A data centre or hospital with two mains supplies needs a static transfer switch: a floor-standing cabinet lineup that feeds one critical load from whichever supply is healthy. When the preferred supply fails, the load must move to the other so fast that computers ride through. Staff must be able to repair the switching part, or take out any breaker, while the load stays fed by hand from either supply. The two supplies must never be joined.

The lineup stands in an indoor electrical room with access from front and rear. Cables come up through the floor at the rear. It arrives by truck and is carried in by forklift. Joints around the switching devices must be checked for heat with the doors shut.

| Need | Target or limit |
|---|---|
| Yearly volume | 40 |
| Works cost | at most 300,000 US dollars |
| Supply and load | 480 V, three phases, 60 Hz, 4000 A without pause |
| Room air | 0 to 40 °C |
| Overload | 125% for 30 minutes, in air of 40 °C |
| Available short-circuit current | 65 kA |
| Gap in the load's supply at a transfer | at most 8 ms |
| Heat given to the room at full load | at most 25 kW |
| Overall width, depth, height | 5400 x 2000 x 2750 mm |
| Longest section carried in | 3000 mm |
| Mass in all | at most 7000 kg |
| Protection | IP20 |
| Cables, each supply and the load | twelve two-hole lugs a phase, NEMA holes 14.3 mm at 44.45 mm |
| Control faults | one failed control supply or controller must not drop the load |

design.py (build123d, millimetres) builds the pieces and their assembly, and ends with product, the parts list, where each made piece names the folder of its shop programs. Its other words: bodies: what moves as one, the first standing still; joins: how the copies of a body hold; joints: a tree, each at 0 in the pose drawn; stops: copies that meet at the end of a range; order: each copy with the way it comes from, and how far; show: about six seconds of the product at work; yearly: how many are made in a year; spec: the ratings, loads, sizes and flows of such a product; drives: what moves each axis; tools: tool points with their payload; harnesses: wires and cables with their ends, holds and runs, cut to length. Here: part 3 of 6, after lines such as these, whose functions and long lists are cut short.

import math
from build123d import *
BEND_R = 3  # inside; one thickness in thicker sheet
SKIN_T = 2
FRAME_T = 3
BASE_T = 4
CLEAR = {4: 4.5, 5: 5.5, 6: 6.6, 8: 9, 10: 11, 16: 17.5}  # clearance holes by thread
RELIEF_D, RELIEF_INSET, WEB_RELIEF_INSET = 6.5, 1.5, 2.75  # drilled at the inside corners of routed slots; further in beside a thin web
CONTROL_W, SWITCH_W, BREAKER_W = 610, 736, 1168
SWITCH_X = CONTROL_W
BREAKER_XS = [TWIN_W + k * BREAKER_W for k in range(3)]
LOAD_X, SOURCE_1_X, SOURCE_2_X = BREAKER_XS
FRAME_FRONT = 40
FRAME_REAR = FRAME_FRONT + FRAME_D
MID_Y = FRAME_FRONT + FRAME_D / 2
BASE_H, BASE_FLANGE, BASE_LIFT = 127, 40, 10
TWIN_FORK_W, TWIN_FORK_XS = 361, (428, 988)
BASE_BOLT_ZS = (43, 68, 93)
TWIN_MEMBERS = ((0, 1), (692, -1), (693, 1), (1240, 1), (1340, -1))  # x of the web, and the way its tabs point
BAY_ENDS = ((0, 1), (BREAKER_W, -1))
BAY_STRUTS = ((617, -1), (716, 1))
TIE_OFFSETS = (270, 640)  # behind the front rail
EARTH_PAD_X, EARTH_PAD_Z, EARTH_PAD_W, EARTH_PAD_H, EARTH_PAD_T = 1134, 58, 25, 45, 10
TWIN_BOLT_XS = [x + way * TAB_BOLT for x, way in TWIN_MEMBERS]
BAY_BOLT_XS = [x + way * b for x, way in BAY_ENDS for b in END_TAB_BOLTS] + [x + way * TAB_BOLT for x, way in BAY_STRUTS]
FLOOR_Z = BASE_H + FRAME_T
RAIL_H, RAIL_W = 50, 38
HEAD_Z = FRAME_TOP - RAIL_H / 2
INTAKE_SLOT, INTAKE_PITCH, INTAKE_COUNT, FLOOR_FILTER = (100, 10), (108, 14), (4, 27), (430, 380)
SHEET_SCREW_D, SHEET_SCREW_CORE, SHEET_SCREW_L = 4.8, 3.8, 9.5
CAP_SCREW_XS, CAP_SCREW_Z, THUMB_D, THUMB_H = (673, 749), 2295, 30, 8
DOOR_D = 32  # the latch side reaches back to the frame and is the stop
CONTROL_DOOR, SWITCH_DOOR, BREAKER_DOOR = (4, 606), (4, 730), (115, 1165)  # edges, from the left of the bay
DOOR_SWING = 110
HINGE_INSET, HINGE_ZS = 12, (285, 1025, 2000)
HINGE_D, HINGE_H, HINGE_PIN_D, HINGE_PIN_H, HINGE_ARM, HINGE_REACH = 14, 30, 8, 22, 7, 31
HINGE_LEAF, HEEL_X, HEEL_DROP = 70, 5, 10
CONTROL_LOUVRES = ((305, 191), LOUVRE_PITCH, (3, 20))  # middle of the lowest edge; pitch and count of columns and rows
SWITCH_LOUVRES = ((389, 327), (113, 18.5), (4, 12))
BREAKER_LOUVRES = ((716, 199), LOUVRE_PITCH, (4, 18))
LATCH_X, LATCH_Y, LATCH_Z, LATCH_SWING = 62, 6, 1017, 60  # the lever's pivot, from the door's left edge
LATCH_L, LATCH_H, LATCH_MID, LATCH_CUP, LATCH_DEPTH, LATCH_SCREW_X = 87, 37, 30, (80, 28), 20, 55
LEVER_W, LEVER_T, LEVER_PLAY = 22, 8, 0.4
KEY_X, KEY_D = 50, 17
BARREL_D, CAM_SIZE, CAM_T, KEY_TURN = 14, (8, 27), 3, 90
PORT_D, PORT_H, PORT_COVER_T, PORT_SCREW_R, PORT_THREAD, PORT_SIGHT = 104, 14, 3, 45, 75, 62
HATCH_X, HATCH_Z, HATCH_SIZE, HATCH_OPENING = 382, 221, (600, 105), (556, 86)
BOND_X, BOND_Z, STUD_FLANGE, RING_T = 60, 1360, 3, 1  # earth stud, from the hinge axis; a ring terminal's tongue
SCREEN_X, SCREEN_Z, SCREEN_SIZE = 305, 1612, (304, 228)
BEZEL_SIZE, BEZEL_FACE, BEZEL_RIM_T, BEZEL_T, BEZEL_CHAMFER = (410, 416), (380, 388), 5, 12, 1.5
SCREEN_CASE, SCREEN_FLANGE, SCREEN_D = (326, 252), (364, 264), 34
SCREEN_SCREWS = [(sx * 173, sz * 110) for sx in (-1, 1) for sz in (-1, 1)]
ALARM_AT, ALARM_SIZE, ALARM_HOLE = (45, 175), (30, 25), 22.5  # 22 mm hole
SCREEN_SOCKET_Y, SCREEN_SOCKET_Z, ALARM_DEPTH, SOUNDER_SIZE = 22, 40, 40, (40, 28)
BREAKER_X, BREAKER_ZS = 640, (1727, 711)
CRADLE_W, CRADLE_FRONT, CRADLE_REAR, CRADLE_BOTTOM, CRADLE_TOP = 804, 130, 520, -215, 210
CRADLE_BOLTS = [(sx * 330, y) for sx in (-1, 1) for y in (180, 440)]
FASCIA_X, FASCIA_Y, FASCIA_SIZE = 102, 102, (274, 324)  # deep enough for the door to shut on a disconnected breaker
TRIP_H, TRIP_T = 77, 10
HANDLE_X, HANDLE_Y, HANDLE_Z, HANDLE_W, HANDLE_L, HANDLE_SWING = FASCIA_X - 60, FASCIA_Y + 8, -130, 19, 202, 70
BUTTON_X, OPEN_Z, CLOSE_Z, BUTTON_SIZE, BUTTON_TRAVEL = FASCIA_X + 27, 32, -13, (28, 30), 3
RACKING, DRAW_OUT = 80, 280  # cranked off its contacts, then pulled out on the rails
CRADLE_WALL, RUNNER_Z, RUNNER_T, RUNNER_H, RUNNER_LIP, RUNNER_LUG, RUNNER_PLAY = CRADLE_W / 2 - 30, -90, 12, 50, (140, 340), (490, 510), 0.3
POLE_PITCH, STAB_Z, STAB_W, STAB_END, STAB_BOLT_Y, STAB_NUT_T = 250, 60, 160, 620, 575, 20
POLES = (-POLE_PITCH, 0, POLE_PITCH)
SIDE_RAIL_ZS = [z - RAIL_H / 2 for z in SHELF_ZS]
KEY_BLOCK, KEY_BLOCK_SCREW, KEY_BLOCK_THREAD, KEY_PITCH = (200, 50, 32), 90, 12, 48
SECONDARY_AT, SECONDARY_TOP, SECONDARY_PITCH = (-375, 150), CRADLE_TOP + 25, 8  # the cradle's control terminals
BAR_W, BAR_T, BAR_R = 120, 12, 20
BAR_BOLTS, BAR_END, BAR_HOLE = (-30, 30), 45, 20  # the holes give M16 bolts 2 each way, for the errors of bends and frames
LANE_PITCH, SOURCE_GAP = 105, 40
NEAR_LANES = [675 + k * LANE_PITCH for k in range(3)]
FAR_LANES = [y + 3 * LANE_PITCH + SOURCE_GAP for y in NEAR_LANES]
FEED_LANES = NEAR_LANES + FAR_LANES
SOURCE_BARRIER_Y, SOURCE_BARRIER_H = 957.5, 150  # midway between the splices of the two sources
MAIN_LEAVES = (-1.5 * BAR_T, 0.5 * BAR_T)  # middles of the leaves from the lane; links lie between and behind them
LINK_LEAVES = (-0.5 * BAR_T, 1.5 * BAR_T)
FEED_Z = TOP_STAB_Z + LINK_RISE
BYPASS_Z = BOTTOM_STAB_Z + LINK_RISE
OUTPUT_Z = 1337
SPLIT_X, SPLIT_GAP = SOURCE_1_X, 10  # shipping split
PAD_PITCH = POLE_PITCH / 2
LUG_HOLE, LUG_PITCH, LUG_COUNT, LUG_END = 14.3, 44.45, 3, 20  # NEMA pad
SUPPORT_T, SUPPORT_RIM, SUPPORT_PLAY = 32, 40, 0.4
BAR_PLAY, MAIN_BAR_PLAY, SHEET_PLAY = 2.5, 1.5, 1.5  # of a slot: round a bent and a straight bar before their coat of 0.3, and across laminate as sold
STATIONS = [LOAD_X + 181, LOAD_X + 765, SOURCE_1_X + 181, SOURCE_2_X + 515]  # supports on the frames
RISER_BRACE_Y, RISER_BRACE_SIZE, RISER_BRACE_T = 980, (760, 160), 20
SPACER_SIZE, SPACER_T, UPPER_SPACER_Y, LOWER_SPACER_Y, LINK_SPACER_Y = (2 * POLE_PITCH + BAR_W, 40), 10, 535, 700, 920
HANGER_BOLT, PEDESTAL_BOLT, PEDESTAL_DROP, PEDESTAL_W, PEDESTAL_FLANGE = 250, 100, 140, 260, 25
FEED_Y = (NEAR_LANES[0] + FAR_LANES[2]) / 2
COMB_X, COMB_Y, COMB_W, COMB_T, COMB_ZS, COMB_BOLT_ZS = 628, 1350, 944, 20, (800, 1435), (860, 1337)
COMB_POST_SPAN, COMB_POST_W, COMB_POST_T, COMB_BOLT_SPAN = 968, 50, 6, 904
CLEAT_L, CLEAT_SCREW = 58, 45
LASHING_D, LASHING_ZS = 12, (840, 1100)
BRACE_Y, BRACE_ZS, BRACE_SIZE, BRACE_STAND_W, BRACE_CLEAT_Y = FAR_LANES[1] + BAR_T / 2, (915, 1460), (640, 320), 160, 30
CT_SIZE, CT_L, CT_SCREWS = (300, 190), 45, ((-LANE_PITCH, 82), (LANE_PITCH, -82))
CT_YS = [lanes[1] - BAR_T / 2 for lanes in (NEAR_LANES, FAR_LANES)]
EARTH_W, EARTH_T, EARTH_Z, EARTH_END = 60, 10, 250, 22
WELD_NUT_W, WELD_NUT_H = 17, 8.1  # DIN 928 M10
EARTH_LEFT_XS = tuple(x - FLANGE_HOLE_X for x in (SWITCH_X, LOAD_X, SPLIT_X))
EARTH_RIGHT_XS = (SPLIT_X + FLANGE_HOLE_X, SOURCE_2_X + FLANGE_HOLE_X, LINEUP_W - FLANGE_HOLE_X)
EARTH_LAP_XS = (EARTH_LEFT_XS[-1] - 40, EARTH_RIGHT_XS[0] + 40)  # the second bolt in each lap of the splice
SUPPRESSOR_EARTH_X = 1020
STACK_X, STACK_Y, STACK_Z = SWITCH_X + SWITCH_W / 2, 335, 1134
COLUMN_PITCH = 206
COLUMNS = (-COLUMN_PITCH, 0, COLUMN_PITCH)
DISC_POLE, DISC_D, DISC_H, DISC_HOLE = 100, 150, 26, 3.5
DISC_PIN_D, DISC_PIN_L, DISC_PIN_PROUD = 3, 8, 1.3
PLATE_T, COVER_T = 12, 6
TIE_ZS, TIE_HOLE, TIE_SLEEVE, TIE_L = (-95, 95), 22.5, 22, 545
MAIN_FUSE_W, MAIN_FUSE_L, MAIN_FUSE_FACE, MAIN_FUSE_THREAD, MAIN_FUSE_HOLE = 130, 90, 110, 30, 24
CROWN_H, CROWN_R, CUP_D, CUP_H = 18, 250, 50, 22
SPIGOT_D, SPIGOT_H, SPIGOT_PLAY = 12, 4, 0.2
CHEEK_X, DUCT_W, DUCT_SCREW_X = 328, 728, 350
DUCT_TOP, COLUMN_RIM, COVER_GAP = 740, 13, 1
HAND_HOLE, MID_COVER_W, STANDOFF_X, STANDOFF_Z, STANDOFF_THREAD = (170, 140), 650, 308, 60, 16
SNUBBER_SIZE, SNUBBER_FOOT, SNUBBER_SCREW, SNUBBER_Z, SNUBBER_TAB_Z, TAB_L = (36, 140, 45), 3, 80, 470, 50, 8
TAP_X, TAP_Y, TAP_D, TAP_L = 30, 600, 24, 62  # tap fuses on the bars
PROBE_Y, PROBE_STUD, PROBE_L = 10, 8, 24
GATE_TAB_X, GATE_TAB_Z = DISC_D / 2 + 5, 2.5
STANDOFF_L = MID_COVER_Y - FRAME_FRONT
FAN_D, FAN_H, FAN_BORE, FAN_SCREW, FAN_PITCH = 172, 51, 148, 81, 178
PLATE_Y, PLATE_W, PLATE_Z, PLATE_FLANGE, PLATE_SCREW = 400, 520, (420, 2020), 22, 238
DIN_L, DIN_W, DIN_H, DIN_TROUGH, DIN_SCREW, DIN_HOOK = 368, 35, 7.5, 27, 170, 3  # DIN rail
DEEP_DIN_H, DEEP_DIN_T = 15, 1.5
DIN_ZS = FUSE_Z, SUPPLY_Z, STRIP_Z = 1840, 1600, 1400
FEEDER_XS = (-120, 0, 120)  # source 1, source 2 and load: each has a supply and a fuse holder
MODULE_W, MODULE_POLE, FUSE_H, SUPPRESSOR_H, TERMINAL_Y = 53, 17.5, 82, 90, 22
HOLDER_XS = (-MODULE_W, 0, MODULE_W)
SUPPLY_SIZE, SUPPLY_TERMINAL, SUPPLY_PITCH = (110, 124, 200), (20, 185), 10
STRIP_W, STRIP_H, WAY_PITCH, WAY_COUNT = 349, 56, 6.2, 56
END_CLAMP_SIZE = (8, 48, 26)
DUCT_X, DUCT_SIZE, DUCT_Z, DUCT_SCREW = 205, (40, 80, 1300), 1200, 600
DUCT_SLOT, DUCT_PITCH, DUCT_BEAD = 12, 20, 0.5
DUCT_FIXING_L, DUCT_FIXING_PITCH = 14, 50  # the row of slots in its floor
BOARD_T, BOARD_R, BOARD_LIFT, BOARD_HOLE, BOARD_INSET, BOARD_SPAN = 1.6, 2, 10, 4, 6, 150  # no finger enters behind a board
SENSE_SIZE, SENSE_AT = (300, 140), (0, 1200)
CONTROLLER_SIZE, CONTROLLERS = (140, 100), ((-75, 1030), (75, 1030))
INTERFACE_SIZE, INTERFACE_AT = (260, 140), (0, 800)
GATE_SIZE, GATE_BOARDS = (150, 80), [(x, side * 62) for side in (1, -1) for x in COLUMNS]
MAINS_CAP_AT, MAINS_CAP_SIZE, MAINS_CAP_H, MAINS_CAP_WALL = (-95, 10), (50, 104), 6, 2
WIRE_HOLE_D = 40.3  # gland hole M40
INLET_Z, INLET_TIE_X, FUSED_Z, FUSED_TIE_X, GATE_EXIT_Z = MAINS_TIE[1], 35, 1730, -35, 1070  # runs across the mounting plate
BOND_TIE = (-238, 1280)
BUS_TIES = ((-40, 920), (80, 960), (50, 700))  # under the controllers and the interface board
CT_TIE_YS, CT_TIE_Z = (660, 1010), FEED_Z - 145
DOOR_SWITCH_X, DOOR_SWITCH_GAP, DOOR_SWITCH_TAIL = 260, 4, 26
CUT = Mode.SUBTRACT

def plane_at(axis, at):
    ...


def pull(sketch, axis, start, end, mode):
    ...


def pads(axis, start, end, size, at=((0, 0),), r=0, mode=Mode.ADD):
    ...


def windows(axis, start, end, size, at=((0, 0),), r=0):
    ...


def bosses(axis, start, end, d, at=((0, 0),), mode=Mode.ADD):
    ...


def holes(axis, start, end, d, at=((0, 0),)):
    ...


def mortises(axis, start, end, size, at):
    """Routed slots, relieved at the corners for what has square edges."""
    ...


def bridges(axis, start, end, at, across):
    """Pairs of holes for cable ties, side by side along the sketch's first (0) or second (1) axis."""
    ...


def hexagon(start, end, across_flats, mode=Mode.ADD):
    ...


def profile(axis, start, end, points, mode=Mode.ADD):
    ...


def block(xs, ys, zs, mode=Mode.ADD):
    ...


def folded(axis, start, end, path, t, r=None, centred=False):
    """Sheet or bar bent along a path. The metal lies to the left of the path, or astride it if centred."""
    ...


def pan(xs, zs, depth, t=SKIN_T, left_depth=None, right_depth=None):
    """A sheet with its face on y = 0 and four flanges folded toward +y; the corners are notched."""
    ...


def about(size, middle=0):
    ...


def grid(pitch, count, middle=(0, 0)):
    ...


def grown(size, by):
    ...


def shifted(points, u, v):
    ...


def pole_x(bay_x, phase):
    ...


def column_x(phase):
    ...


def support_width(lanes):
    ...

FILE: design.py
def bus_plate(lanes, bottom=-BAR_W / 2 - SUPPORT_RIM, top=BAR_W / 2 + SUPPORT_RIM):
    """A laminate plate with a closed slot for each leaf, about the middle of its lanes. The web between two leaves bears their phase's 11 kN at 65 kA."""
    middle = (lanes[0] + lanes[-1]) / 2
    block(about(SUPPORT_T), about(support_width(lanes)), (bottom, top))
    (w, h), webs = grown((BAR_T, BAR_W), MAIN_BAR_PLAY), [y + sum(MAIN_LEAVES) / 2 - middle for y in lanes]
    windows("x", *about(SUPPORT_T), (w, h), [(y, MAIN_BAR_PLAY / 2) for web in webs for y in about(2 * BAR_T, web)])
    for reach in (BAR_T - w / 2 + WEB_RELIEF_INSET, BAR_T + w / 2 - RELIEF_INSET):
        holes("x", *about(SUPPORT_T), RELIEF_D, [p for web in webs for p in grid((2 * reach, h - 2 * RELIEF_INSET), (2, 2), (web, MAIN_BAR_PLAY / 2))])
    if lanes == FEED_LANES:
        mortises("x", *about(SUPPORT_T), grown((SPACER_T, SOURCE_BARRIER_H), BAR_PLAY), [(SOURCE_BARRIER_Y - middle, BAR_PLAY / 2)])


def make_hanging_support():
    bolt_z = HEAD_Z - FEED_Z
    with BuildPart() as support:
        bus_plate(FEED_LANES, CT_TIE_Z - FEED_Z - 15, bolt_z + 20)
        holes("x", *about(SUPPORT_T), 10, [(y, bolt_z) for y in about(2 * HANGER_BOLT)])
        holes("x", *about(SUPPORT_T), CLEAR[6], [p for y in CT_YS for p in shifted(CT_SCREWS, y - FEED_Y, 0)])
        bridges("x", *about(SUPPORT_T), [(y - FEED_Y, CT_TIE_Z - FEED_Z) for y in CT_TIE_YS], 1)
    return support.part


def make_standing_support():
    with BuildPart() as support:
        bus_plate(FAR_LANES, bottom=-PEDESTAL_DROP - SUPPORT_RIM)
        holes("x", *about(SUPPORT_T), 10, [(y, -PEDESTAL_DROP) for y in about(2 * PEDESTAL_BOLT)])
    return support.part


def bus_comb(lanes):
    """Rings the bars and ties them together in a short circuit, whose forces cancel over the phases. Silicone keeps it from wandering."""
    with BuildPart() as comb:
        bus_plate(lanes)
    return comb.part


def make_feed_comb():
    return bus_comb(FEED_LANES)


def make_bus_comb():
    return bus_comb(FAR_LANES)


def make_output_comb():
    return bus_comb(NEAR_LANES[:2])


def make_riser_brace():
    """Rings the arms of the three load risers: it keeps their leaves apart and ties the phases together."""
    with BuildPart() as brace:
        pads("y", *about(RISER_BRACE_T), RISER_BRACE_SIZE, r=10)
        mortises("y", *about(RISER_BRACE_T), grown((BAR_W, BAR_T), BAR_PLAY), [(x, z - BAR_PLAY / 2) for x in POLES for z in (-BAR_T, BAR_T)])
    return brace.part


def source_barrier(xs):
    """Stands between the bars of source 1 and those of source 2."""
    with BuildPart() as barrier:
        block(xs, about(SPACER_T), about(SOURCE_BARRIER_H))
    return barrier.part


def make_left_source_barrier():
    return source_barrier((column_x(0) - BAR_W / 2, SPLIT_X - COVER_GAP))


def make_right_source_barrier():
    return source_barrier((SPLIT_X + COVER_GAP, pole_x(SOURCE_1_X, 2) + BAR_W / 2))


def make_leaf_spacer():
    """Lies between the leaves of three long links, which a short circuit pulls together."""
    with BuildPart() as spacer:
        pads("z", BAR_T / 2 - SPACER_T, BAR_T / 2, SPACER_SIZE, r=4)
    return spacer.part


def comb_screw_xs():
    return about(COMB_BOLT_SPAN, COMB_X)


def make_pad_comb():
    """Bolted to two posts. It carries the six pads in closed slots, takes the cables' lashings, and shields the cable space from the bypass bus."""
    with BuildPart() as comb:
        block(about(COMB_W, COMB_X), (0, COMB_T), COMB_ZS)
        mortises("y", 0, COMB_T, grown((BAR_T, BAR_W), BAR_PLAY), grid((PAD_PITCH, 0), (6, 1), (BREAKER_X, OUTPUT_Z + BAR_PLAY / 2)))
        holes("y", 0, COMB_T, LASHING_D, [p for z in LASHING_ZS for p in grid((PAD_PITCH / 2, 0), (12, 1), (BREAKER_X, z))])
        holes("y", 0, COMB_T, CLEAR[8], [(x, z) for x in comb_screw_xs() for z in COMB_BOLT_ZS])
    return comb.part


def brace_screws(way=1):
    return [(x, way * BRACE_CLEAT_Y) for x in about(2 * (CHEEK_X - CLEAT_SCREW))]


def make_feed_brace():
    """Ties the long leaves of the lower feeds to each other against the forces of a short circuit. Its notches pass the upper cleats."""
    with BuildPart() as brace:
        pads("z", 0, PLATE_T, BRACE_SIZE, r=10)
        mortises("z", 0, PLATE_T, grown((BAR_W, BAR_T), BAR_PLAY), [(x, lane + leaf - BRACE_Y) for x, lane in zip(COLUMNS, FAR_LANES) for leaf in LINK_LEAVES])
        windows("z", 0, PLATE_T, (2 * CLEAT_L + 10, RAIL_H), [(x, -BRACE_CLEAT_Y) for x in about(2 * CHEEK_X)], 5)
        holes("z", 0, PLATE_T, CLEAR[6], brace_screws())
    return brace.part


def earth_bar(bolt_xs):
    with BuildPart() as bar:
        block((bolt_xs[0] - EARTH_END, bolt_xs[-1] + EARTH_END), (-EARTH_T, 0), about(EARTH_W))
        holes("y", -EARTH_T, 0, CLEAR[10], [(x, 0) for x in bolt_xs])
        lugs = [(x, 0) for bay in BREAKER_XS for phase in range(3) for x in about(LUG_PITCH, pole_x(bay, phase)) if bolt_xs[0] < x < bolt_xs[-1]]
        if lugs:
            holes("y", -EARTH_T, 0, LUG_HOLE, lugs)
            holes("y", -EARTH_T, 0, 6, [(bay + SUPPRESSOR_EARTH_X, 0) for bay in BREAKER_XS])
    return bar.part


def make_left_earth_bar():
    return earth_bar(sorted(EARTH_LEFT_XS + EARTH_LAP_XS[:1]))


def make_right_earth_bar():
    return earth_bar(sorted(EARTH_RIGHT_XS + EARTH_LAP_XS[1:]))


def make_earth_splice():
    return earth_bar(sorted((EARTH_LEFT_XS[-1], EARTH_RIGHT_XS[0], *EARTH_LAP_XS)))


# ---- Controls
def control_boards():
    return [("Sense board", SENSE_SIZE, SENSE_AT), *[("Controller board", CONTROLLER_SIZE, at) for at in CONTROLLERS], ("Interface board", INTERFACE_SIZE, INTERFACE_AT)]


def board_posts(size, middle=(0, 0)):
    w, h = grown(size, -2 * BOARD_INSET)
    spans = math.ceil(w / BOARD_SPAN)
    return grid((w / spans, h), (spans + 1, 2), middle)


def din_screws():
    return [(x, z) for z in DIN_ZS for x in about(2 * DIN_SCREW)]


def wire_duct_screws():
    return grid((2 * DUCT_X, 2 * DUCT_SCREW), (2, 2), (0, DUCT_Z))


def make_mounting_plate():
    """Drawn as seen from behind, so x runs the other way: its flanges point to the door."""
    with BuildPart() as plate:
        pan(about(PLATE_W), PLATE_Z, PLATE_FLANGE, FRAME_T)
        holes("y", 0, FRAME_T, CLEAR[6], [(x, z) for x in about(2 * PLATE_SCREW) for z in SIDE_RAIL_ZS])
        holes("y", 0, FRAME_T, 5, din_screws() + wire_duct_screws())
        holes("y", 0, FRAME_T, 4, [p for _, size, at in control_boards() for p in board_posts(size, at)])
        bridges("y", 0, FRAME_T, [(-x - dx, z) for xs, dx, z in ((HOLDER_XS, INLET_TIE_X, INLET_Z), (FEEDER_XS, FUSED_TIE_X, FUSED_Z)) for x in xs] + [(-x, z) for x, z in BUS_TIES], 1)
        bridges("y", 0, FRAME_T, [(-BOND_TIE[0], BOND_TIE[1])], 0)
    return plate.part


def bare_board(size):
    with BuildPart() as board:
        pads("z", 0, BOARD_T, size, r=BOARD_R)
        holes("z", 0, BOARD_T, BOARD_HOLE, board_posts(size))
    return board.part


def make_sense_board():
    return bare_board(SENSE_SIZE)


def make_controller_board():
    return bare_board(CONTROLLER_SIZE)


def make_interface_board():
    return bare_board(INTERFACE_SIZE)


def make_gate_board():
    return bare_board(GATE_SIZE)


def make_mains_cap():
    """Sealed down over the sense board's dividers with silicone."""
    with BuildPart() as cap:
        pads("z", 0, MAINS_CAP_H, MAINS_CAP_SIZE, r=5 + MAINS_CAP_WALL)
        windows("z", 0, MAINS_CAP_H - MAINS_CAP_WALL, grown(MAINS_CAP_SIZE, -2 * MAINS_CAP_WALL), r=5)
    return cap.part


# ---- Bought units
def stab_bolts():
    return [(x + dx, STAB_BOLT_Y) for x in POLES for dx in BAR_BOLTS]

def make_breaker_cradle():
    """Fixed part: ways for the rails, contact blades inside, and rear stabs, each with a caged M16 nut plate that floats 3 mm and is drawn tight."""
    wall = CRADLE_WALL
    with BuildPart() as cradle:
        block(about(CRADLE_W), (CRADLE_FRONT, CRADLE_REAR), (CRADLE_BOTTOM, CRADLE_TOP))
        block(about(2 * wall), (CRADLE_FRONT, CRADLE_REAR - 40), (CRADLE_BOTTOM + 24, CRADLE_TOP - 10), CUT)
        windows("y", CRADLE_FRONT, RUNNER_LUG[1], (2 * (wall + RUNNER_T + RUNNER_PLAY), RUNNER_H + RUNNER_PLAY), [(0, RUNNER_Z + RUNNER_PLAY / 2)])
        windows("y", RUNNER_LUG[0] - DRAW_OUT, RUNNER_LUG[1], (2 * (wall + 2 * RUNNER_T + RUNNER_PLAY), 21), [(0, RUNNER_Z)])
        windows("z", CRADLE_TOP - 10, CRADLE_TOP, (200, 10), grid((POLE_PITCH, 20), (3, 7), (0, 340)))
        for side in (-1, 1):
            pads("y", CRADLE_REAR - 75, STAB_END, (STAB_W, BAR_T), [(x, side * STAB_Z) for x in POLES])
            nut_z = side * (STAB_Z - 1.5 * BAR_T - STAB_NUT_T / 2)
            pads("y", CRADLE_REAR, STAB_END, (STAB_W, STAB_NUT_T), [(x, nut_z) for x in POLES])
            holes("z", *about(BAR_T, side * STAB_Z), CLEAR[16], stab_bolts())
            holes("z", *about(STAB_NUT_T, nut_z), 16, stab_bolts())
        chamfer(cradle.edges().filter_by(Axis.X).group_by(Axis.Y)[-1], 3)
        holes("z", CRADLE_BOTTOM, CRADLE_BOTTOM + 24, 10, CRADLE_BOLTS)
        pads("z", CRADLE_TOP, SECONDARY_TOP, (6 * SECONDARY_PITCH, 36), [SECONDARY_AT])
        windows("z", SECONDARY_TOP - 10, SECONDARY_TOP, (4, 4), grid((SECONDARY_PITCH, 0), (4, 1), SECONDARY_AT))
    return cradle.part


def make_breaker_rails():
    """Extension rails: the breaker rests on their lips, and their lugs stop in the cradle's walls."""
    with BuildPart() as rails:
        pads("y", CRADLE_FRONT, RUNNER_LUG[1], (RUNNER_T, RUNNER_H), [(x, RUNNER_Z) for x in about(2 * CRADLE_WALL + RUNNER_T)])
        pads("y", *RUNNER_LIP, (RUNNER_T, 20), [(x, RUNNER_Z) for x in about(2 * CRADLE_WALL - RUNNER_T)])
        pads("y", *RUNNER_LUG, (2 * (CRADLE_WALL + 2 * RUNNER_T), 20), [(0, RUNNER_Z)])
    return rails.part


def make_breaker():
    """Moving part: pole case with slots for the rails' lips, arc chutes and contact jaws, and the fascia with the controls."""
    side, back, top = CRADLE_WALL - RUNNER_PLAY, CRADLE_REAR - 90, FASCIA_SIZE[1] / 2
    with BuildPart() as breaker:
        block(about(2 * side), (CRADLE_FRONT - 8, back), (CRADLE_BOTTOM + 26, CRADLE_TOP - 13))
        windows("y", RUNNER_LIP[0], RUNNER_LIP[1] + RACKING, (2 * RUNNER_T, 220), [(x, RUNNER_Z - 100) for x in about(2 * side)])  # open below: a hoist lifts it off
        windows("z", CRADLE_TOP - 23, CRADLE_TOP, (200, 130), [(x, 340) for x in POLES], 5)
        jaws = [(x, z) for x in POLES for z in about(2 * STAB_Z)]
        pads("y", back, back + 45, (STAB_W - 10, 50), jaws)
        windows("y", back + 10, back + 45, (STAB_W, BAR_T + 0.1), jaws)
        pads("y", FASCIA_Y + TRIP_T, CRADLE_FRONT, (302, 360), [(FASCIA_X, -8)], 4)
        block(about(FASCIA_SIZE[0], FASCIA_X), (FASCIA_Y, CRADLE_FRONT), (-top, top - TRIP_H))
        pads("y", FASCIA_Y - 3, FASCIA_Y, (122, 229), [(FASCIA_X - 13, -32)], 3)
        block(about(HANDLE_W + 1, HANDLE_X), (0, HANDLE_Y + 12), (HANDLE_Z - 12, HANDLE_Z + HANDLE_L + 2), CUT)
        holes("x", *about(HANDLE_W + 12, HANDLE_X), 8.1, [(HANDLE_Y, HANDLE_Z)])
        windows("y", 0, FASCIA_Y + 6 + BUTTON_TRAVEL, grown(BUTTON_SIZE, 0.4), [(BUTTON_X, OPEN_Z), (BUTTON_X, CLOSE_Z)], 2)
        windows("y", 0, FASCIA_Y, (28, 11), [(BUTTON_X, 65), (BUTTON_X, -68)], 2)  # position and spring flags
        windows("y", 0, FASCIA_Y - 2, (19, 20), [(BUTTON_X + 4, -132)], 1)
        holes("y", 0, FASCIA_Y, 11, [(FASCIA_X - 36, 66)])  # key lock
        holes("y", 0, CRADLE_FRONT + 30, 16, [(-150, -160)])  # racking crank
        for x in about(2 * side):
            windows("x", *about(40, x), (90, 30), [((CRADLE_FRONT + back) / 2, STAB_Z)], 8)  # for the lifting plates
    return breaker.part


def make_trip_unit():
    with BuildPart() as unit:
        pads("y", -2, TRIP_T, (FASCIA_SIZE[0], TRIP_H), [(0, TRIP_H / 2)])
        pads("y", -4, -2, (FASCIA_SIZE[0], 11), [(0, 5.5)])
        pads("y", -5, -2, (110, 52), [(5, 39)], 3)
        windows("y", -5, -3, (77, 42), [(-3, 39)], 1)
        bosses("y", -6, -5, 8, [(49, 28), (49, 43), (49, 58)])
        holes("y", -2, 0, 6, [(x, 37) for x in about(FASCIA_SIZE[0] - 12)])
    return unit.part


def make_charging_handle():
    with BuildPart() as handle:
        bosses("x", *about(HANDLE_W), 20)
        block(about(HANDLE_W), (-10, 4), (0, HANDLE_L))
        block(about(HANDLE_W), (-10, -4), (HANDLE_L - 16, HANDLE_L), CUT)
        bosses("x", *about(HANDLE_W + 11.6), 8)
    return handle.part


def make_breaker_button():
    with BuildPart() as button:
        pads("y", -5, 6, BUTTON_SIZE, r=2)
    return button.part


def make_key_exchange():
    """Locks for the keys of input 2, bypass 1, bypass 2 and input 1; a key leaves its breaker only when that is locked open.

    A bypass key comes free only while the keys of the opposite input and of the other bypass are trapped. Screwed on from behind, against tampering.
    """
    w, h, d = KEY_BLOCK
    locks = grid((KEY_PITCH, 0), (4, 1))
    with BuildPart() as exchange:
        pads("z", 0, d, (w, h), r=3)
        holes("z", 0, KEY_BLOCK_THREAD, 5, [(x, 0) for x in about(2 * KEY_BLOCK_SCREW)])
        bosses("z", d, d + 6, 28, locks)
        windows("z", d - 14, d + 6, (2.5, 10), locks)
    return exchange.part


def make_door_switch():
    with BuildPart() as switch:
        bosses("z", -DOOR_SWITCH_TAIL, FRAME_FRONT - SKIN_T - DOOR_SWITCH_GAP, 12)
        hexagon(0, 4, 17)
    return switch.part


def make_grommet():
    """The tapered lip is pushed through the sheet."""
    with BuildPart() as grommet:
        bosses("z", -3, 0, WIRE_HOLE_D + 6)
        bosses("z", 0, SKIN_T, WIRE_HOLE_D)
        with Locations((0, 0, SKIN_T + 2)):
            Cone(WIRE_HOLE_D / 2 + 1, WIRE_HOLE_D / 2 - 1, 4)
        holes("z", -3, SKIN_T + 4, 32)
    return grommet.part


def make_blanking_plug():
    """Its four barbed legs snap through the floor."""
    with BuildPart() as plug:
        bosses("z", 0, FRAME_T, WIRE_HOLE_D - 0.1)
        with Locations((0, 0, FRAME_T + 3)):
            Cone(WIRE_HOLE_D / 2 + 0.5, WIRE_HOLE_D / 2 - 0.5, 6)
        holes("z", 0, FRAME_T + 6, WIRE_HOLE_D - 2.5)
        for size in ((WIRE_HOLE_D + 2, 18), (18, WIRE_HOLE_D + 2)):
            windows("z", 0, FRAME_T + 6, size)
        bosses("z", -1.5, 0, WIRE_HOLE_D + 4)
    return plug.part


def make_hinge_pin_half():
    """Welded to the post. Its neck reaches round the door's flange, and the other half's heel meets it at full swing."""
    frame, swing = FRAME_FRONT - HINGE_INSET, math.radians(DOOR_SWING)
    stop = HEEL_X * math.sin(swing) + (DOOR_D - HINGE_INSET) * math.cos(swing)
    neck = HINGE_ARM - HINGE_REACH
    with BuildPart() as half:
        profile("z", -HINGE_H, 0, [(0, stop - HINGE_ARM), (0, stop), (neck, stop), (neck, frame - 4), (4, frame - 4), (4, frame), (-HINGE_REACH, frame), (-HINGE_REACH, stop - HINGE_ARM)])
        bosses("z", -HINGE_H, 0, HINGE_D)
        bosses("z", 0, HINGE_PIN_H, HINGE_PIN_D - 0.2)
        chamfer(half.edges().sort_by(Axis.Z)[-1], 1)
    return half.part


def make_hinge_socket_half():
    """Welded into the corner of the door, to its skin and its flange."""
    inside, tip = HINGE_INSET - SKIN_T, DOOR_D - HINGE_INSET
    with BuildPart() as half:
        bosses("z", 0, HINGE_H, HINGE_D)
        block((-HINGE_LEAF, inside - BEND_R), (-inside, HINGE_ARM - inside), (0, HINGE_H))
        block((0, inside), (BEND_R - inside, tip), (0, HINGE_H))
        block((HEEL_X, inside), (HINGE_D / 2, tip), (-HEEL_DROP, 0))
        holes("z", 0, HINGE_PIN_H + 2, HINGE_PIN_D)
    return half.part


def make_latch_housing():
    x0, x1 = about(LATCH_CUP[0], LATCH_MID)
    with BuildPart() as housing:
        pads("y", -3, 0, (LATCH_L, LATCH_H), [(LATCH_MID, 0)], 5)
        pads("y", -2, 0, (24, LATCH_H + 9), [(LATCH_MID, 0)], 2)
        profile("z", *about(LATCH_CUP[1]), [(x0, 0), (x1, 0), (x1, SKIN_T), (x1 - 4, LATCH_DEPTH), (x0, LATCH_DEPTH)])
        block((x0 + 2, x1 - 5), (-3, 10), about(LEVER_W + LEVER_PLAY), CUT)
        block((x0 + 2, 42), (0, LATCH_DEPTH), about(LEVER_W + LEVER_PLAY), CUT)
        windows("y", LEVER_T / 2, LEVER_T / 2 + CAM_T + LEVER_PLAY, (20, LATCH_CUP[1]), [(KEY_X, 0)])  # for the lock's cam
        holes("z", *about(LATCH_CUP[1]), 5.1, [(0, LATCH_Y)])
        holes("y", 11, LATCH_DEPTH, 5, [(LATCH_SCREW_X, 0)])
    return housing.part


def make_latch_lever():
    """Lever and pawl: the pad presses on the back of the post's flange."""
    keeper = FRAME_FRONT + FRAME_T  # the pad is the rubber tip of a set screw, drawn in one with the pawl
    with BuildPart() as lever:
        block((16, 64), about(LEVER_T), about(LEVER_W))
        block((1.5, 16), about(LEVER_T), about(13))  # its heel stops on the housing
        bosses("z", *about(LEVER_W), 12, [(0, LATCH_Y)])
        bosses("z", *about(LATCH_CUP[1]), 5, [(0, LATCH_Y)])
        profile("z", *about(10), [(4, LATCH_Y), (4, keeper + 9), (-36, keeper + 9), (-36, keeper), (-28, keeper), (-28, keeper + 3), (-4, keeper + 3), (-4, LATCH_Y)])
        holes("y", *about(LEVER_T), BARREL_D, [(KEY_X, 0)])
    return lever.part


def make_latch_lock():
    """Locked, its cam lies in both walls of the housing and holds the lever down."""
    front, back = about(LEVER_T)
    with BuildPart() as lock:
        bosses("y", front - 2, front, KEY_D)
        bosses("y", front, back, BARREL_D - 0.1)
        pads("y", back, back + CAM_T, CAM_SIZE, r=2)
        windows("y", front - 2, back - 1, (1.5, 8))
    return lock.part


def make_latch_bracket():
    z, back = LATCH_CUP[1] / 2 + 4, LATCH_DEPTH + SKIN_T
    with BuildPart() as bracket:
        folded("x", *about(18), [(SKIN_T, -z), (back, -z), (back, z), (SKIN_T, z)], SKIN_T, 1)
        holes("y", LATCH_DEPTH, back, CLEAR[5])
    return bracket.part


def make_infrared_window():
    """A flanged, threaded housing with its crystal."""
    with BuildPart() as port:
        bosses("z", 0, PORT_H, PORT_D)
        bosses("z", -12, 0, PORT_THREAD)
        holes("z", PORT_H - 6, PORT_H, PORT_SIGHT)
        holes("z", -12, PORT_H - 9, PORT_SIGHT)
        holes("z", 3, PORT_H, 5, [(x, 0) for x in about(2 * PORT_SCREW_R)])
    return port.part


def make_port_nut():
    with BuildPart() as ring:
        hexagon(0, 8, PORT_THREAD + 10)
        holes("z", 0, 8, PORT_THREAD)
    return ring.part


def make_touchscreen():
    with BuildPart() as screen:
        pads("y", 3 - BEZEL_T, 0, SCREEN_SIZE, r=3)
        pads("y", 0, SKIN_T, SCREEN_FLANGE, r=4)
        pads("y", SKIN_T, SCREEN_D, SCREEN_CASE, r=4)
        holes("y", 0, SKIN_T, CLEAR[4], SCREEN_SCREWS)
        windows("x", SCREEN_CASE[0] / 2 - 7, SCREEN_CASE[0] / 2, (11.5, 16.5), [(SCREEN_SOCKET_Y, SCREEN_SOCKET_Z)])  # supply and CAN
        windows("z", SCREEN_CASE[1] / 2 - 5, SCREEN_CASE[1] / 2, (10.2, 5), [(0, SCREEN_SOCKET_Y)])  # sounders
    return screen.part


def make_alarm_switch():
    with BuildPart() as switch:
        pads("z", 0, 4, grown(ALARM_SIZE, 2), r=2)
        bosses("z", -ALARM_DEPTH, 0, 22)  # 22 mm device
        holes("z", -10, 4, 14.2)
    return switch.part


def make_alarm_button():
    with BuildPart() as button:
        pads("z", 4 + BUTTON_TRAVEL, 13, ALARM_SIZE, r=2)
        bosses("z", -6, 8, 14)
    return button.part


def make_alarm_nut():
    with BuildPart() as ring:
        hexagon(0, 5, 27)
        holes("z", 0, 5, 22)
    return ring.part


def make_sounder():
    with BuildPart() as sounder:
        pads("y", 0, 12, SOUNDER_SIZE, r=4)
        windows("y", 0, 2, (32, 21), r=6)
    return sounder.part


def make_thyristor():
    """The cathode is the pole at +z, beside the weld flange. The two of a pair share a sink and a bar, and are matched in height."""
    with BuildPart() as disc:
        bosses("z", *about(DISC_H), DISC_POLE)
        bosses("z", *about(DISC_H - 6), DISC_D - 18)
        for z in (-5, 0, 5):
            bosses("z", *about(2.5, z), DISC_D - 8)
        bosses("z", 9, 10, DISC_D)
        block((DISC_D / 2 - 10, GATE_TAB_X + 3), about(4.8), about(1, GATE_TAB_Z))
        for end in about(DISC_H):
            holes("z", *about(4, end), DISC_HOLE)
    return disc.part


def make_tie_bolt():
    """Its washer sits on a cup of glass epoxy, and its shank is sleeved from there to the thread."""
    with BuildPart() as bolt:
        bosses("z", 0, 3, 39)
        bosses("z", -CUP_H, 0, CUP_D)
        bosses("z", 52 - TIE_L, 0, TIE_SLEEVE)
        hexagon(3, 13, 24)
        bosses("z", -TIE_L, 0, 16)
    return bolt.part


def make_disc_pin():
    with BuildPart() as pin:
        bosses("z", 0, DISC_PIN_L, DISC_PIN_D)
    return pin.part


def make_thyristor_fuse():
    """At 65 kA it lets through about 90 kA and 37 MA2s, under the 44 MA2s of a disc."""
    with BuildPart() as fuse:
        bosses("y", 0, MAIN_FUSE_L, MAIN_FUSE_FACE)
        pads("y", 5, MAIN_FUSE_L - 5, (MAIN_FUSE_W, MAIN_FUSE_W), r=12)
        for end in (0, MAIN_FUSE_L):
            holes("y", *about(2 * MAIN_FUSE_THREAD, end), 20)
    return fuse.part


def make_guard_standoff():
    with BuildPart() as standoff:
        hexagon(0, STANDOFF_L, 13)
        bosses("z", -STANDOFF_THREAD, 0, 6)
        holes("z", STANDOFF_L - STANDOFF_THREAD, STANDOFF_L, 6)
    return standoff.part


def make_snubber():
    w, h, d = SNUBBER_SIZE
    with BuildPart() as snubber:
        pads("y", 0, d, (w, h), r=4)
        pads("y", 0, SNUBBER_FOOT, (w - 10, 2 * SNUBBER_SCREW + 18), r=4)
        holes("y", 0, SNUBBER_FOOT, CLEAR[6], [(0, SNUBBER_SCREW)])
        bosses("y", -PLATE_T, 0, CLEAR[6] - SPIGOT_PLAY, [(0, -SNUBBER_SCREW)])
        pads("y", d, d + TAB_L, (6.3, 0.8), [(0, z) for z in about(2 * SNUBBER_TAB_Z)])
    return snubber.part


def make_tap_fuse():
    """Stands on the bar, so that no wire is without a fuse."""
    with BuildPart() as holder:
        bosses("z", -10, 0, 6)
        hexagon(0, 10, TAP_D)
        bosses("z", 10, TAP_L - TAB_L, TAP_D - 2)
        pads("z", TAP_L - TAB_L, TAP_L, (6.3, 0.8))
    return holder.part


def make_sink_probe():
    with BuildPart() as probe:
        bosses("z", -PROBE_STUD, 0, 5)
        bosses("z", 0, PROBE_L, 7)
        hexagon(0, 6, 8)
    return probe.part


def make_fan_case():
    with BuildPart() as case:
        bosses("z", 0, FAN_H, FAN_BORE + 6)
        for z in (0, FAN_H - 7):
            bosses("z", z, z + 7, FAN_D)
        holes("z", 0, FAN_H, FAN_BORE)
        pads("z", FAN_H - 5, FAN_H, (FAN_BORE + 4, 6))
        pads("z", FAN_H - 5, FAN_H, (6, FAN_BORE + 4))
        bosses("z", FAN_H - 8, FAN_H, 72)
        bosses("z", 10, FAN_H, 56)
        holes("z", 0, FAN_H, CLEAR[4], [(0, y) for y in about(2 * FAN_SCREW)])
    return case.part


def make_fan_rotor():
    with BuildPart() as rotor:
        bosses("z", 5, FAN_H - 9, 72)
        with Locations((0, 0, 23)), PolarLocations(50, 5):
            Box(38, 42, 2, rotation=(40, 0, 0))
        holes("z", 9.9, FAN_H, 56.2)
    return rotor.part


def make_current_transformer():
    with BuildPart() as transformer:
        pads("x", -CT_L, 0, CT_SIZE, r=12)
        windows("x", -CT_L, 0, grown((3 * BAR_T, BAR_W), 3), grid((LANE_PITCH, 0), (3, 1)))
        holes("x", -12, 0, 6, CT_SCREWS)
    return transformer.part


def din_rail(length, span, hole, h=DIN_H, t=1):
    x, lip = DIN_TROUGH / 2, DIN_W / 2
    half = [(0, x), (t - h, x), (t - h, lip), (-h, lip), (-h, x - t), (-t, x - t)]
    with BuildPart() as rail:
        profile("x", *about(length), half + [(y, -z) for y, z in half[::-1]])
        holes("y", -t, 0, hole, [(x, 0) for x in about(span)])
    return rail.part


def make_din_rail():
    return din_rail(DIN_L, 2 * DIN_SCREW, 5.3)


def make_suppressor_rail():
    """Both ends are screwed to bare steel of the comb's posts."""
    return din_rail(COMB_W, COMB_BOLT_SPAN, 6.3, DEEP_DIN_H, DEEP_DIN_T)


def din_foot(width, lip=1):
    """DIN foot: a recess for the rail's lips, and the hooks behind them."""
    block(about(width), (0, lip + 0.1), about(DIN_W + 0.2), CUT)
    block(about(width), (0, DIN_HOOK), about(DIN_W - 2.4), CUT)


def din_device(width, height, depth, nose, tops, bottoms, mouth, terminal_y=TERMINAL_Y, lip=1):
    """A case with a DIN foot; y = 0 is the front face of the rail's lips. tops, bottoms: x of the terminals, whose screws face the front."""
    with BuildPart() as device:
        block(about(width), (-depth, DIN_HOOK), about(height))
        if nose:
            block(about(width), (-depth - nose, -depth), about(min(45, height - 30)))
        din_foot(width, lip)
        for side, xs in ((1, tops), (-1, bottoms)):
            if xs:
                windows("z", side * (height / 2 - 9), side * height / 2, (mouth, mouth), [(x, -terminal_y) for x in xs])
                holes("y", -depth, 3 - depth, mouth, [(x, side * (height / 2 - 7)) for x in xs])
    return device.part


def in_a_row(count, pitch, middle=0):
    return [x for x, _ in grid((pitch, 0), (count, 1), (middle, 0))]


def make_power_supply():
    return din_device(*SUPPLY_SIZE, 0, *(in_a_row(count, SUPPLY_PITCH, SUPPLY_TERMINAL[0]) for count in (4, 4)), 6, SUPPLY_TERMINAL[1])


def make_fuse_holder():
    return din_device(MODULE_W, FUSE_H, 44, 18, in_a_row(3, MODULE_POLE), in_a_row(3, MODULE_POLE), 8)


def make_surge_suppressor():
    """The phases enter below, the earth lead leaves above."""
    return din_device(MODULE_W, SUPPRESSOR_H, 44, 24, [0], in_a_row(3, MODULE_POLE), 8, lip=DEEP_DIN_T)


def make_terminal_strip():
    return din_device(STRIP_W, STRIP_H, 30, 10, in_a_row(WAY_COUNT, WAY_PITCH), in_a_row(WAY_COUNT, WAY_PITCH), 4.5)


def make_end_clamp():
    w, h, d = END_CLAMP_SIZE
    with BuildPart() as clamp:
        block(about(w), (-d, DIN_HOOK), about(h))
        chamfer(clamp.edges().filter_by(Axis.X).group_by(Axis.Y)[0], w)
        din_foot(w)
        holes("y", -d, w - d, 5.5)
    return clamp.part


def make_wire_duct():
    w, d, length = DUCT_SIZE
    with BuildPart() as duct:
        block(about(w), (-d, 0), about(length))
        block(about(w + 2 * DUCT_BEAD), (-d, 2 - d), about(length))
        block(about(w - 4), (-d, -2), about(length), CUT)
        windows("x", *about(w), (2 * d - 10, DUCT_SLOT), grid((0, DUCT_PITCH), (1, length // DUCT_PITCH), (-d, 0)))
        windows("x", *about(w), (2 * d - 10, DUCT_PITCH), [(-d, z - DUCT_Z) for z in (FUSED_Z, GATE_EXIT_Z)])  # fingers broken out for thick bundles
        with BuildSketch(plane_at("y", -2)) as fixings, GridLocations(0, DUCT_FIXING_PITCH, 1, length // DUCT_FIXING_PITCH - 1):
            SlotOverall(DUCT_FIXING_L, CLEAR[5], rotation=90)
        pull(fixings.sketch, "y", -2, 0, CUT)
    return duct.part


def make_wire_duct_lid():
    """Its hooks ride over the beads of the duct's fingers."""
    w, d, length = DUCT_SIZE
    x = w / 2 + DUCT_BEAD
    half = [(x, -d), (x, 2.1 - d), (w / 2, 2.1 - d), (x, 5 - d)]
    with BuildPart() as lid:
        block(about(2 * x + 3), (-d - 1.5, 5 - d), about(length))
        profile("z", *about(length), half + [(-u, v) for u, v in half[::-1]], CUT)
    return lid.part


def make_board_support():
    """Nylon, with an M4 stud below and a split barb that snaps through the board."""
    top = BOARD_LIFT + BOARD_T
    with BuildPart() as support:
        bosses("z", -5, 0, 4)
        hexagon(0, BOARD_LIFT, 7)
        bosses("z", BOARD_LIFT, top, BOARD_HOLE - 0.1)
        with Locations((0, 0, top + 2)):
            Cone(BOARD_HOLE / 2 + 0.4, BOARD_HOLE / 2 - 0.6, 4)
        windows("z", BOARD_LIFT, top + 4, (1.2, 6))
    return support.part


# ---- Fasteners
def button_screw(d, length):
    head_d, head_h, key = {4: (7.6, 2.2, 2.5), 5: (9.5, 2.75, 3), 6: (10.5, 3.3, 4), 8: (14, 4.4, 5)}[d]
    rim, crown = (head_d / 2, 0.15 * head_h), (0.62 * key, head_h)
    with BuildPart() as screw:
        with BuildSketch(Plane.XZ):
            with BuildLine():
                Polyline(crown, (0, head_h), (0, -length), (d / 2, -length), (d / 2, 0), (head_d / 2, 0), rim)
                RadiusArc(crown, rim, 0.55 * head_d)
            make_face()
        revolve(axis=Axis.Z)
        hexagon(0.4 * head_h, head_h, key, CUT)
    return screw.part


def hex_bolt(d, length, washer=False):
    """With a washer: a captive conical one, drawn pressed flat."""
    across, head_h, washer_d = {6: (10, 4, 18), 8: (13, 5.3, 18), 10: (16, 6.4, 23), 16: (24, 10, 39), 20: (30, 12.5, 45)}[d]
    lift = d / 4 if washer else 0
    with BuildPart() as bolt:
        bosses("z", -length, 0, d)
        if washer:
            bosses("z", 0, lift, washer_d)
        hexagon(lift, lift + head_h, across)
    return bolt.part


def hex_nut(d):
    across, height = {6: (10, 5.2)}[d]
    with BuildPart() as nut:
        hexagon(0, height, across)
        holes("z", 0, height, d)
    return nut.part


def make_flange_nut():
    with BuildPart() as nut:
        bosses("z", 0, 1.5, 21.8)
        hexagon(0, 10, 15)
        holes("z", 0, 10, 10)
    return nut.part


def make_fan_screw():
    with BuildPart() as screw:
        bosses("z", -60, 0, 4)
        bosses("z", 0, 4, 7)
        hexagon(2, 4, 3, CUT)
    return screw.part


def make_weld_nut():
    with BuildPart() as nut:
        pads("z", 0, WELD_NUT_H, (WELD_NUT_W, WELD_NUT_W), r=2)
        holes("z", 0, WELD_NUT_H, 10)
    return nut.part


def make_sheet_screw():
    with BuildPart() as screw:
        bosses("z", -SHEET_SCREW_L, 0, SHEET_SCREW_D)
        bosses("z", 0, 1, 10.5)
        hexagon(1, 4.3, 8)
    return screw.part


def make_earth_stud():
    """Drawn-arc welded; a cap keeps the powder off its flange and thread."""
    with BuildPart() as stud:
        bosses("z", 0, STUD_FLANGE, 14)
        bosses("z", STUD_FLANGE, STUD_FLANGE + 12, 6)
    return stud.part


def make_thumb_screw():
    with BuildPart() as screw:
        bosses("z", 0, THUMB_H, THUMB_D)
        fillet(screw.edges().sort_by(Axis.Z)[-1], 3)
        bosses("z", -10, 0, 6)
    return screw.part


# ---- Layout: where each copy stands, what holds it, and the step at which it goes in
PLACES, JOINS, BODIES, JOINTS, STOPS, DRIVES, HARNESSES = {}, [], {"cabinet": []}, [], [], [], []
LEFT, RIGHT, FRONT, REAR, BELOW, ABOVE = (-1, 0, 0), (1, 0, 0), (0, -1, 0), (0, 1, 0), (0, 0, -1), (0, 0, 1)
FACING = {LEFT: Rot(0, -90, 0), RIGHT: Rot(0, 90, 0), FRONT: Rot(90, 0, 0), REAR: Rot(-90, 0, 0), BELOW: Rot(180, 0, 0), ABOVE: Rot(0, 0, 0)}  # turns +z that way
OUT_LEFT, OUT_FRONT, OUT_REAR = (-SWITCH_W - 20, 0, 0), (0, -700, 0), (0, 1200, 0)  # last moves, out of a bay
HAND = {1: Rot(0, 0, 0), -1: Rot(0, 0, 180)}
FLIP = {1: Rot(0, 0, 0), -1: Rot(0, 180, 0)}
PHASES, LEAVES = "ABC", ("front", "rear")
BAYS = {"control": (0, CONTROL_W, "Control"), "switch": (SWITCH_X, SWITCH_W, "Switch"), "load": (LOAD_X, BREAKER_W, "Bay"), "source 1": (SOURCE_1_X, BREAKER_W, "Bay"), "source 2": (SOURCE_2_X, BREAKER_W, "Bay")}
ROLES = {"load": ("output A", "output B"), "source 1": ("input 1", "bypass 1"), "source 2": ("input 2", "bypass 2")}  # upper and lower breaker
HANGERS = [STACK_X + COLUMN_PITCH / 2] + STATIONS
PEDESTALS = [("Output pedestal", STATIONS[0], NEAR_LANES[1], OUTPUT_Z)] + [("Bypass pedestal", x, FAR_LANES[1], BYPASS_Z) for x in STATIONS[1:]]
DOORS = {"Control": ("Control", CONTROL_DOOR, CONTROL_LOUVRES), "Switch": ("Switch", SWITCH_DOOR, SWITCH_LOUVRES), "Bay": ("Breaker", BREAKER_DOOR, BREAKER_LOUVRES)}
GATE_KINDS = ("Gate", "Source 2 gate")
BARRIERS = ("Bay barrier-1", "Source bay barrier-1", "Source bay barrier-2")
KEEPERS, HINGE_PINS = {}, {}


def place(piece, spot):
    """Sets a copy of the piece there, and gives its name."""
    PLACES.setdefault(piece, []).append(spot)
    return f"{piece}-{len(PLACES[piece])}"


def put(copies, way=None, travel=60, then=()):
    """then: further straight moves, from the end of the first one outward."""
    step = {"put": [copies] if isinstance(copies, str) else list(copies)}
    if then:
        return step | {"path": [tuple(travel * v for v in way), *then]}
    return step | {"from": way, "travel": travel} if way else step


def fasten(piece, way, points, travel=30, then=()):
    return put([place(piece, Pos(*p) * FACING[way]) for p in points], way, travel, then)


def group(name, steps):
    return {"group": name, "steps": steps}


def copies_in(steps):
    return [copy for step in steps for copy in step["put"]]


def joined(kind, piece, spot, *others):
    copy = place(piece, spot)
    JOINS.extend([copy, other, kind] for other in others)
    return copy


def welded(piece, spot, *others):
    return joined("weld", piece, spot, *others)


def unlatched(bay):
    return {f"{bay} lock": KEY_TURN, f"{bay} latch": LATCH_SWING}


def floor_filter_spot():
    return Pos(SWITCH_X + HATCH_X, STACK_Y + FLOOR_FILTER[1] / 2, FLOOR_Z) * FACING[FRONT]


def lay_base(x0):
    """MIG welded, but for the front rail."""
    twin, inside = x0 == 0, FRAME_FRONT + BASE_FLANGE
    kind = "Twin" if twin else "Bay"
    rear = place(f"{kind} rear rail", Pos(x0, FRAME_REAR, 0))
    members = [welded("Base cross member" if twin else "Base end member", Pos(x0 + x, MID_Y, 0) * HAND[way], rear) for x, way in (TWIN_MEMBERS if twin else BAY_ENDS)]
    steps = [put(rear), put(members, FRONT)]
    if not twin:
        ties = [welded("Base tie", Pos(x0, inside + y, 0), *members) for y in TIE_OFFSETS]
        struts = [welded("Base strut", Pos(x0 + x, inside + TIE_OFFSETS[0] / 2, 0) * HAND[way], ties[0]) for x, way in BAY_STRUTS]
        steps += [put(ties, ABOVE, BASE_H), put(struts, ABOVE, BASE_H)]
        if x0 == SOURCE_2_X:
            steps.append(put(welded("Earth pad", Pos(x0 + EARTH_PAD_X, inside + TIE_OFFSETS[0], EARTH_PAD_Z), ties[0]), ABOVE, BASE_H))
    front = place(f"{kind} front rail", Pos(x0, FRAME_FRONT, 0))
    if twin:
        steps.append(group("twin front", [put(front), put(welded("Fork lintel", Pos(TWIN_FORK_XS[1], inside, 0), front), REAR)]))
    steps += [put("@twin front" if twin else front, FRONT),
              fasten("Base screw", FRONT, [(x0 + x, inside - BASE_T, z) for x in (TWIN_BOLT_XS if twin else BAY_BOLT_XS) for z in BASE_BOLT_ZS])]
    name = "twin base" if twin else f"base {BREAKER_XS.index(x0) + 1}"
    return [group(name, steps), put(f"@{name}", None if twin else RIGHT)]
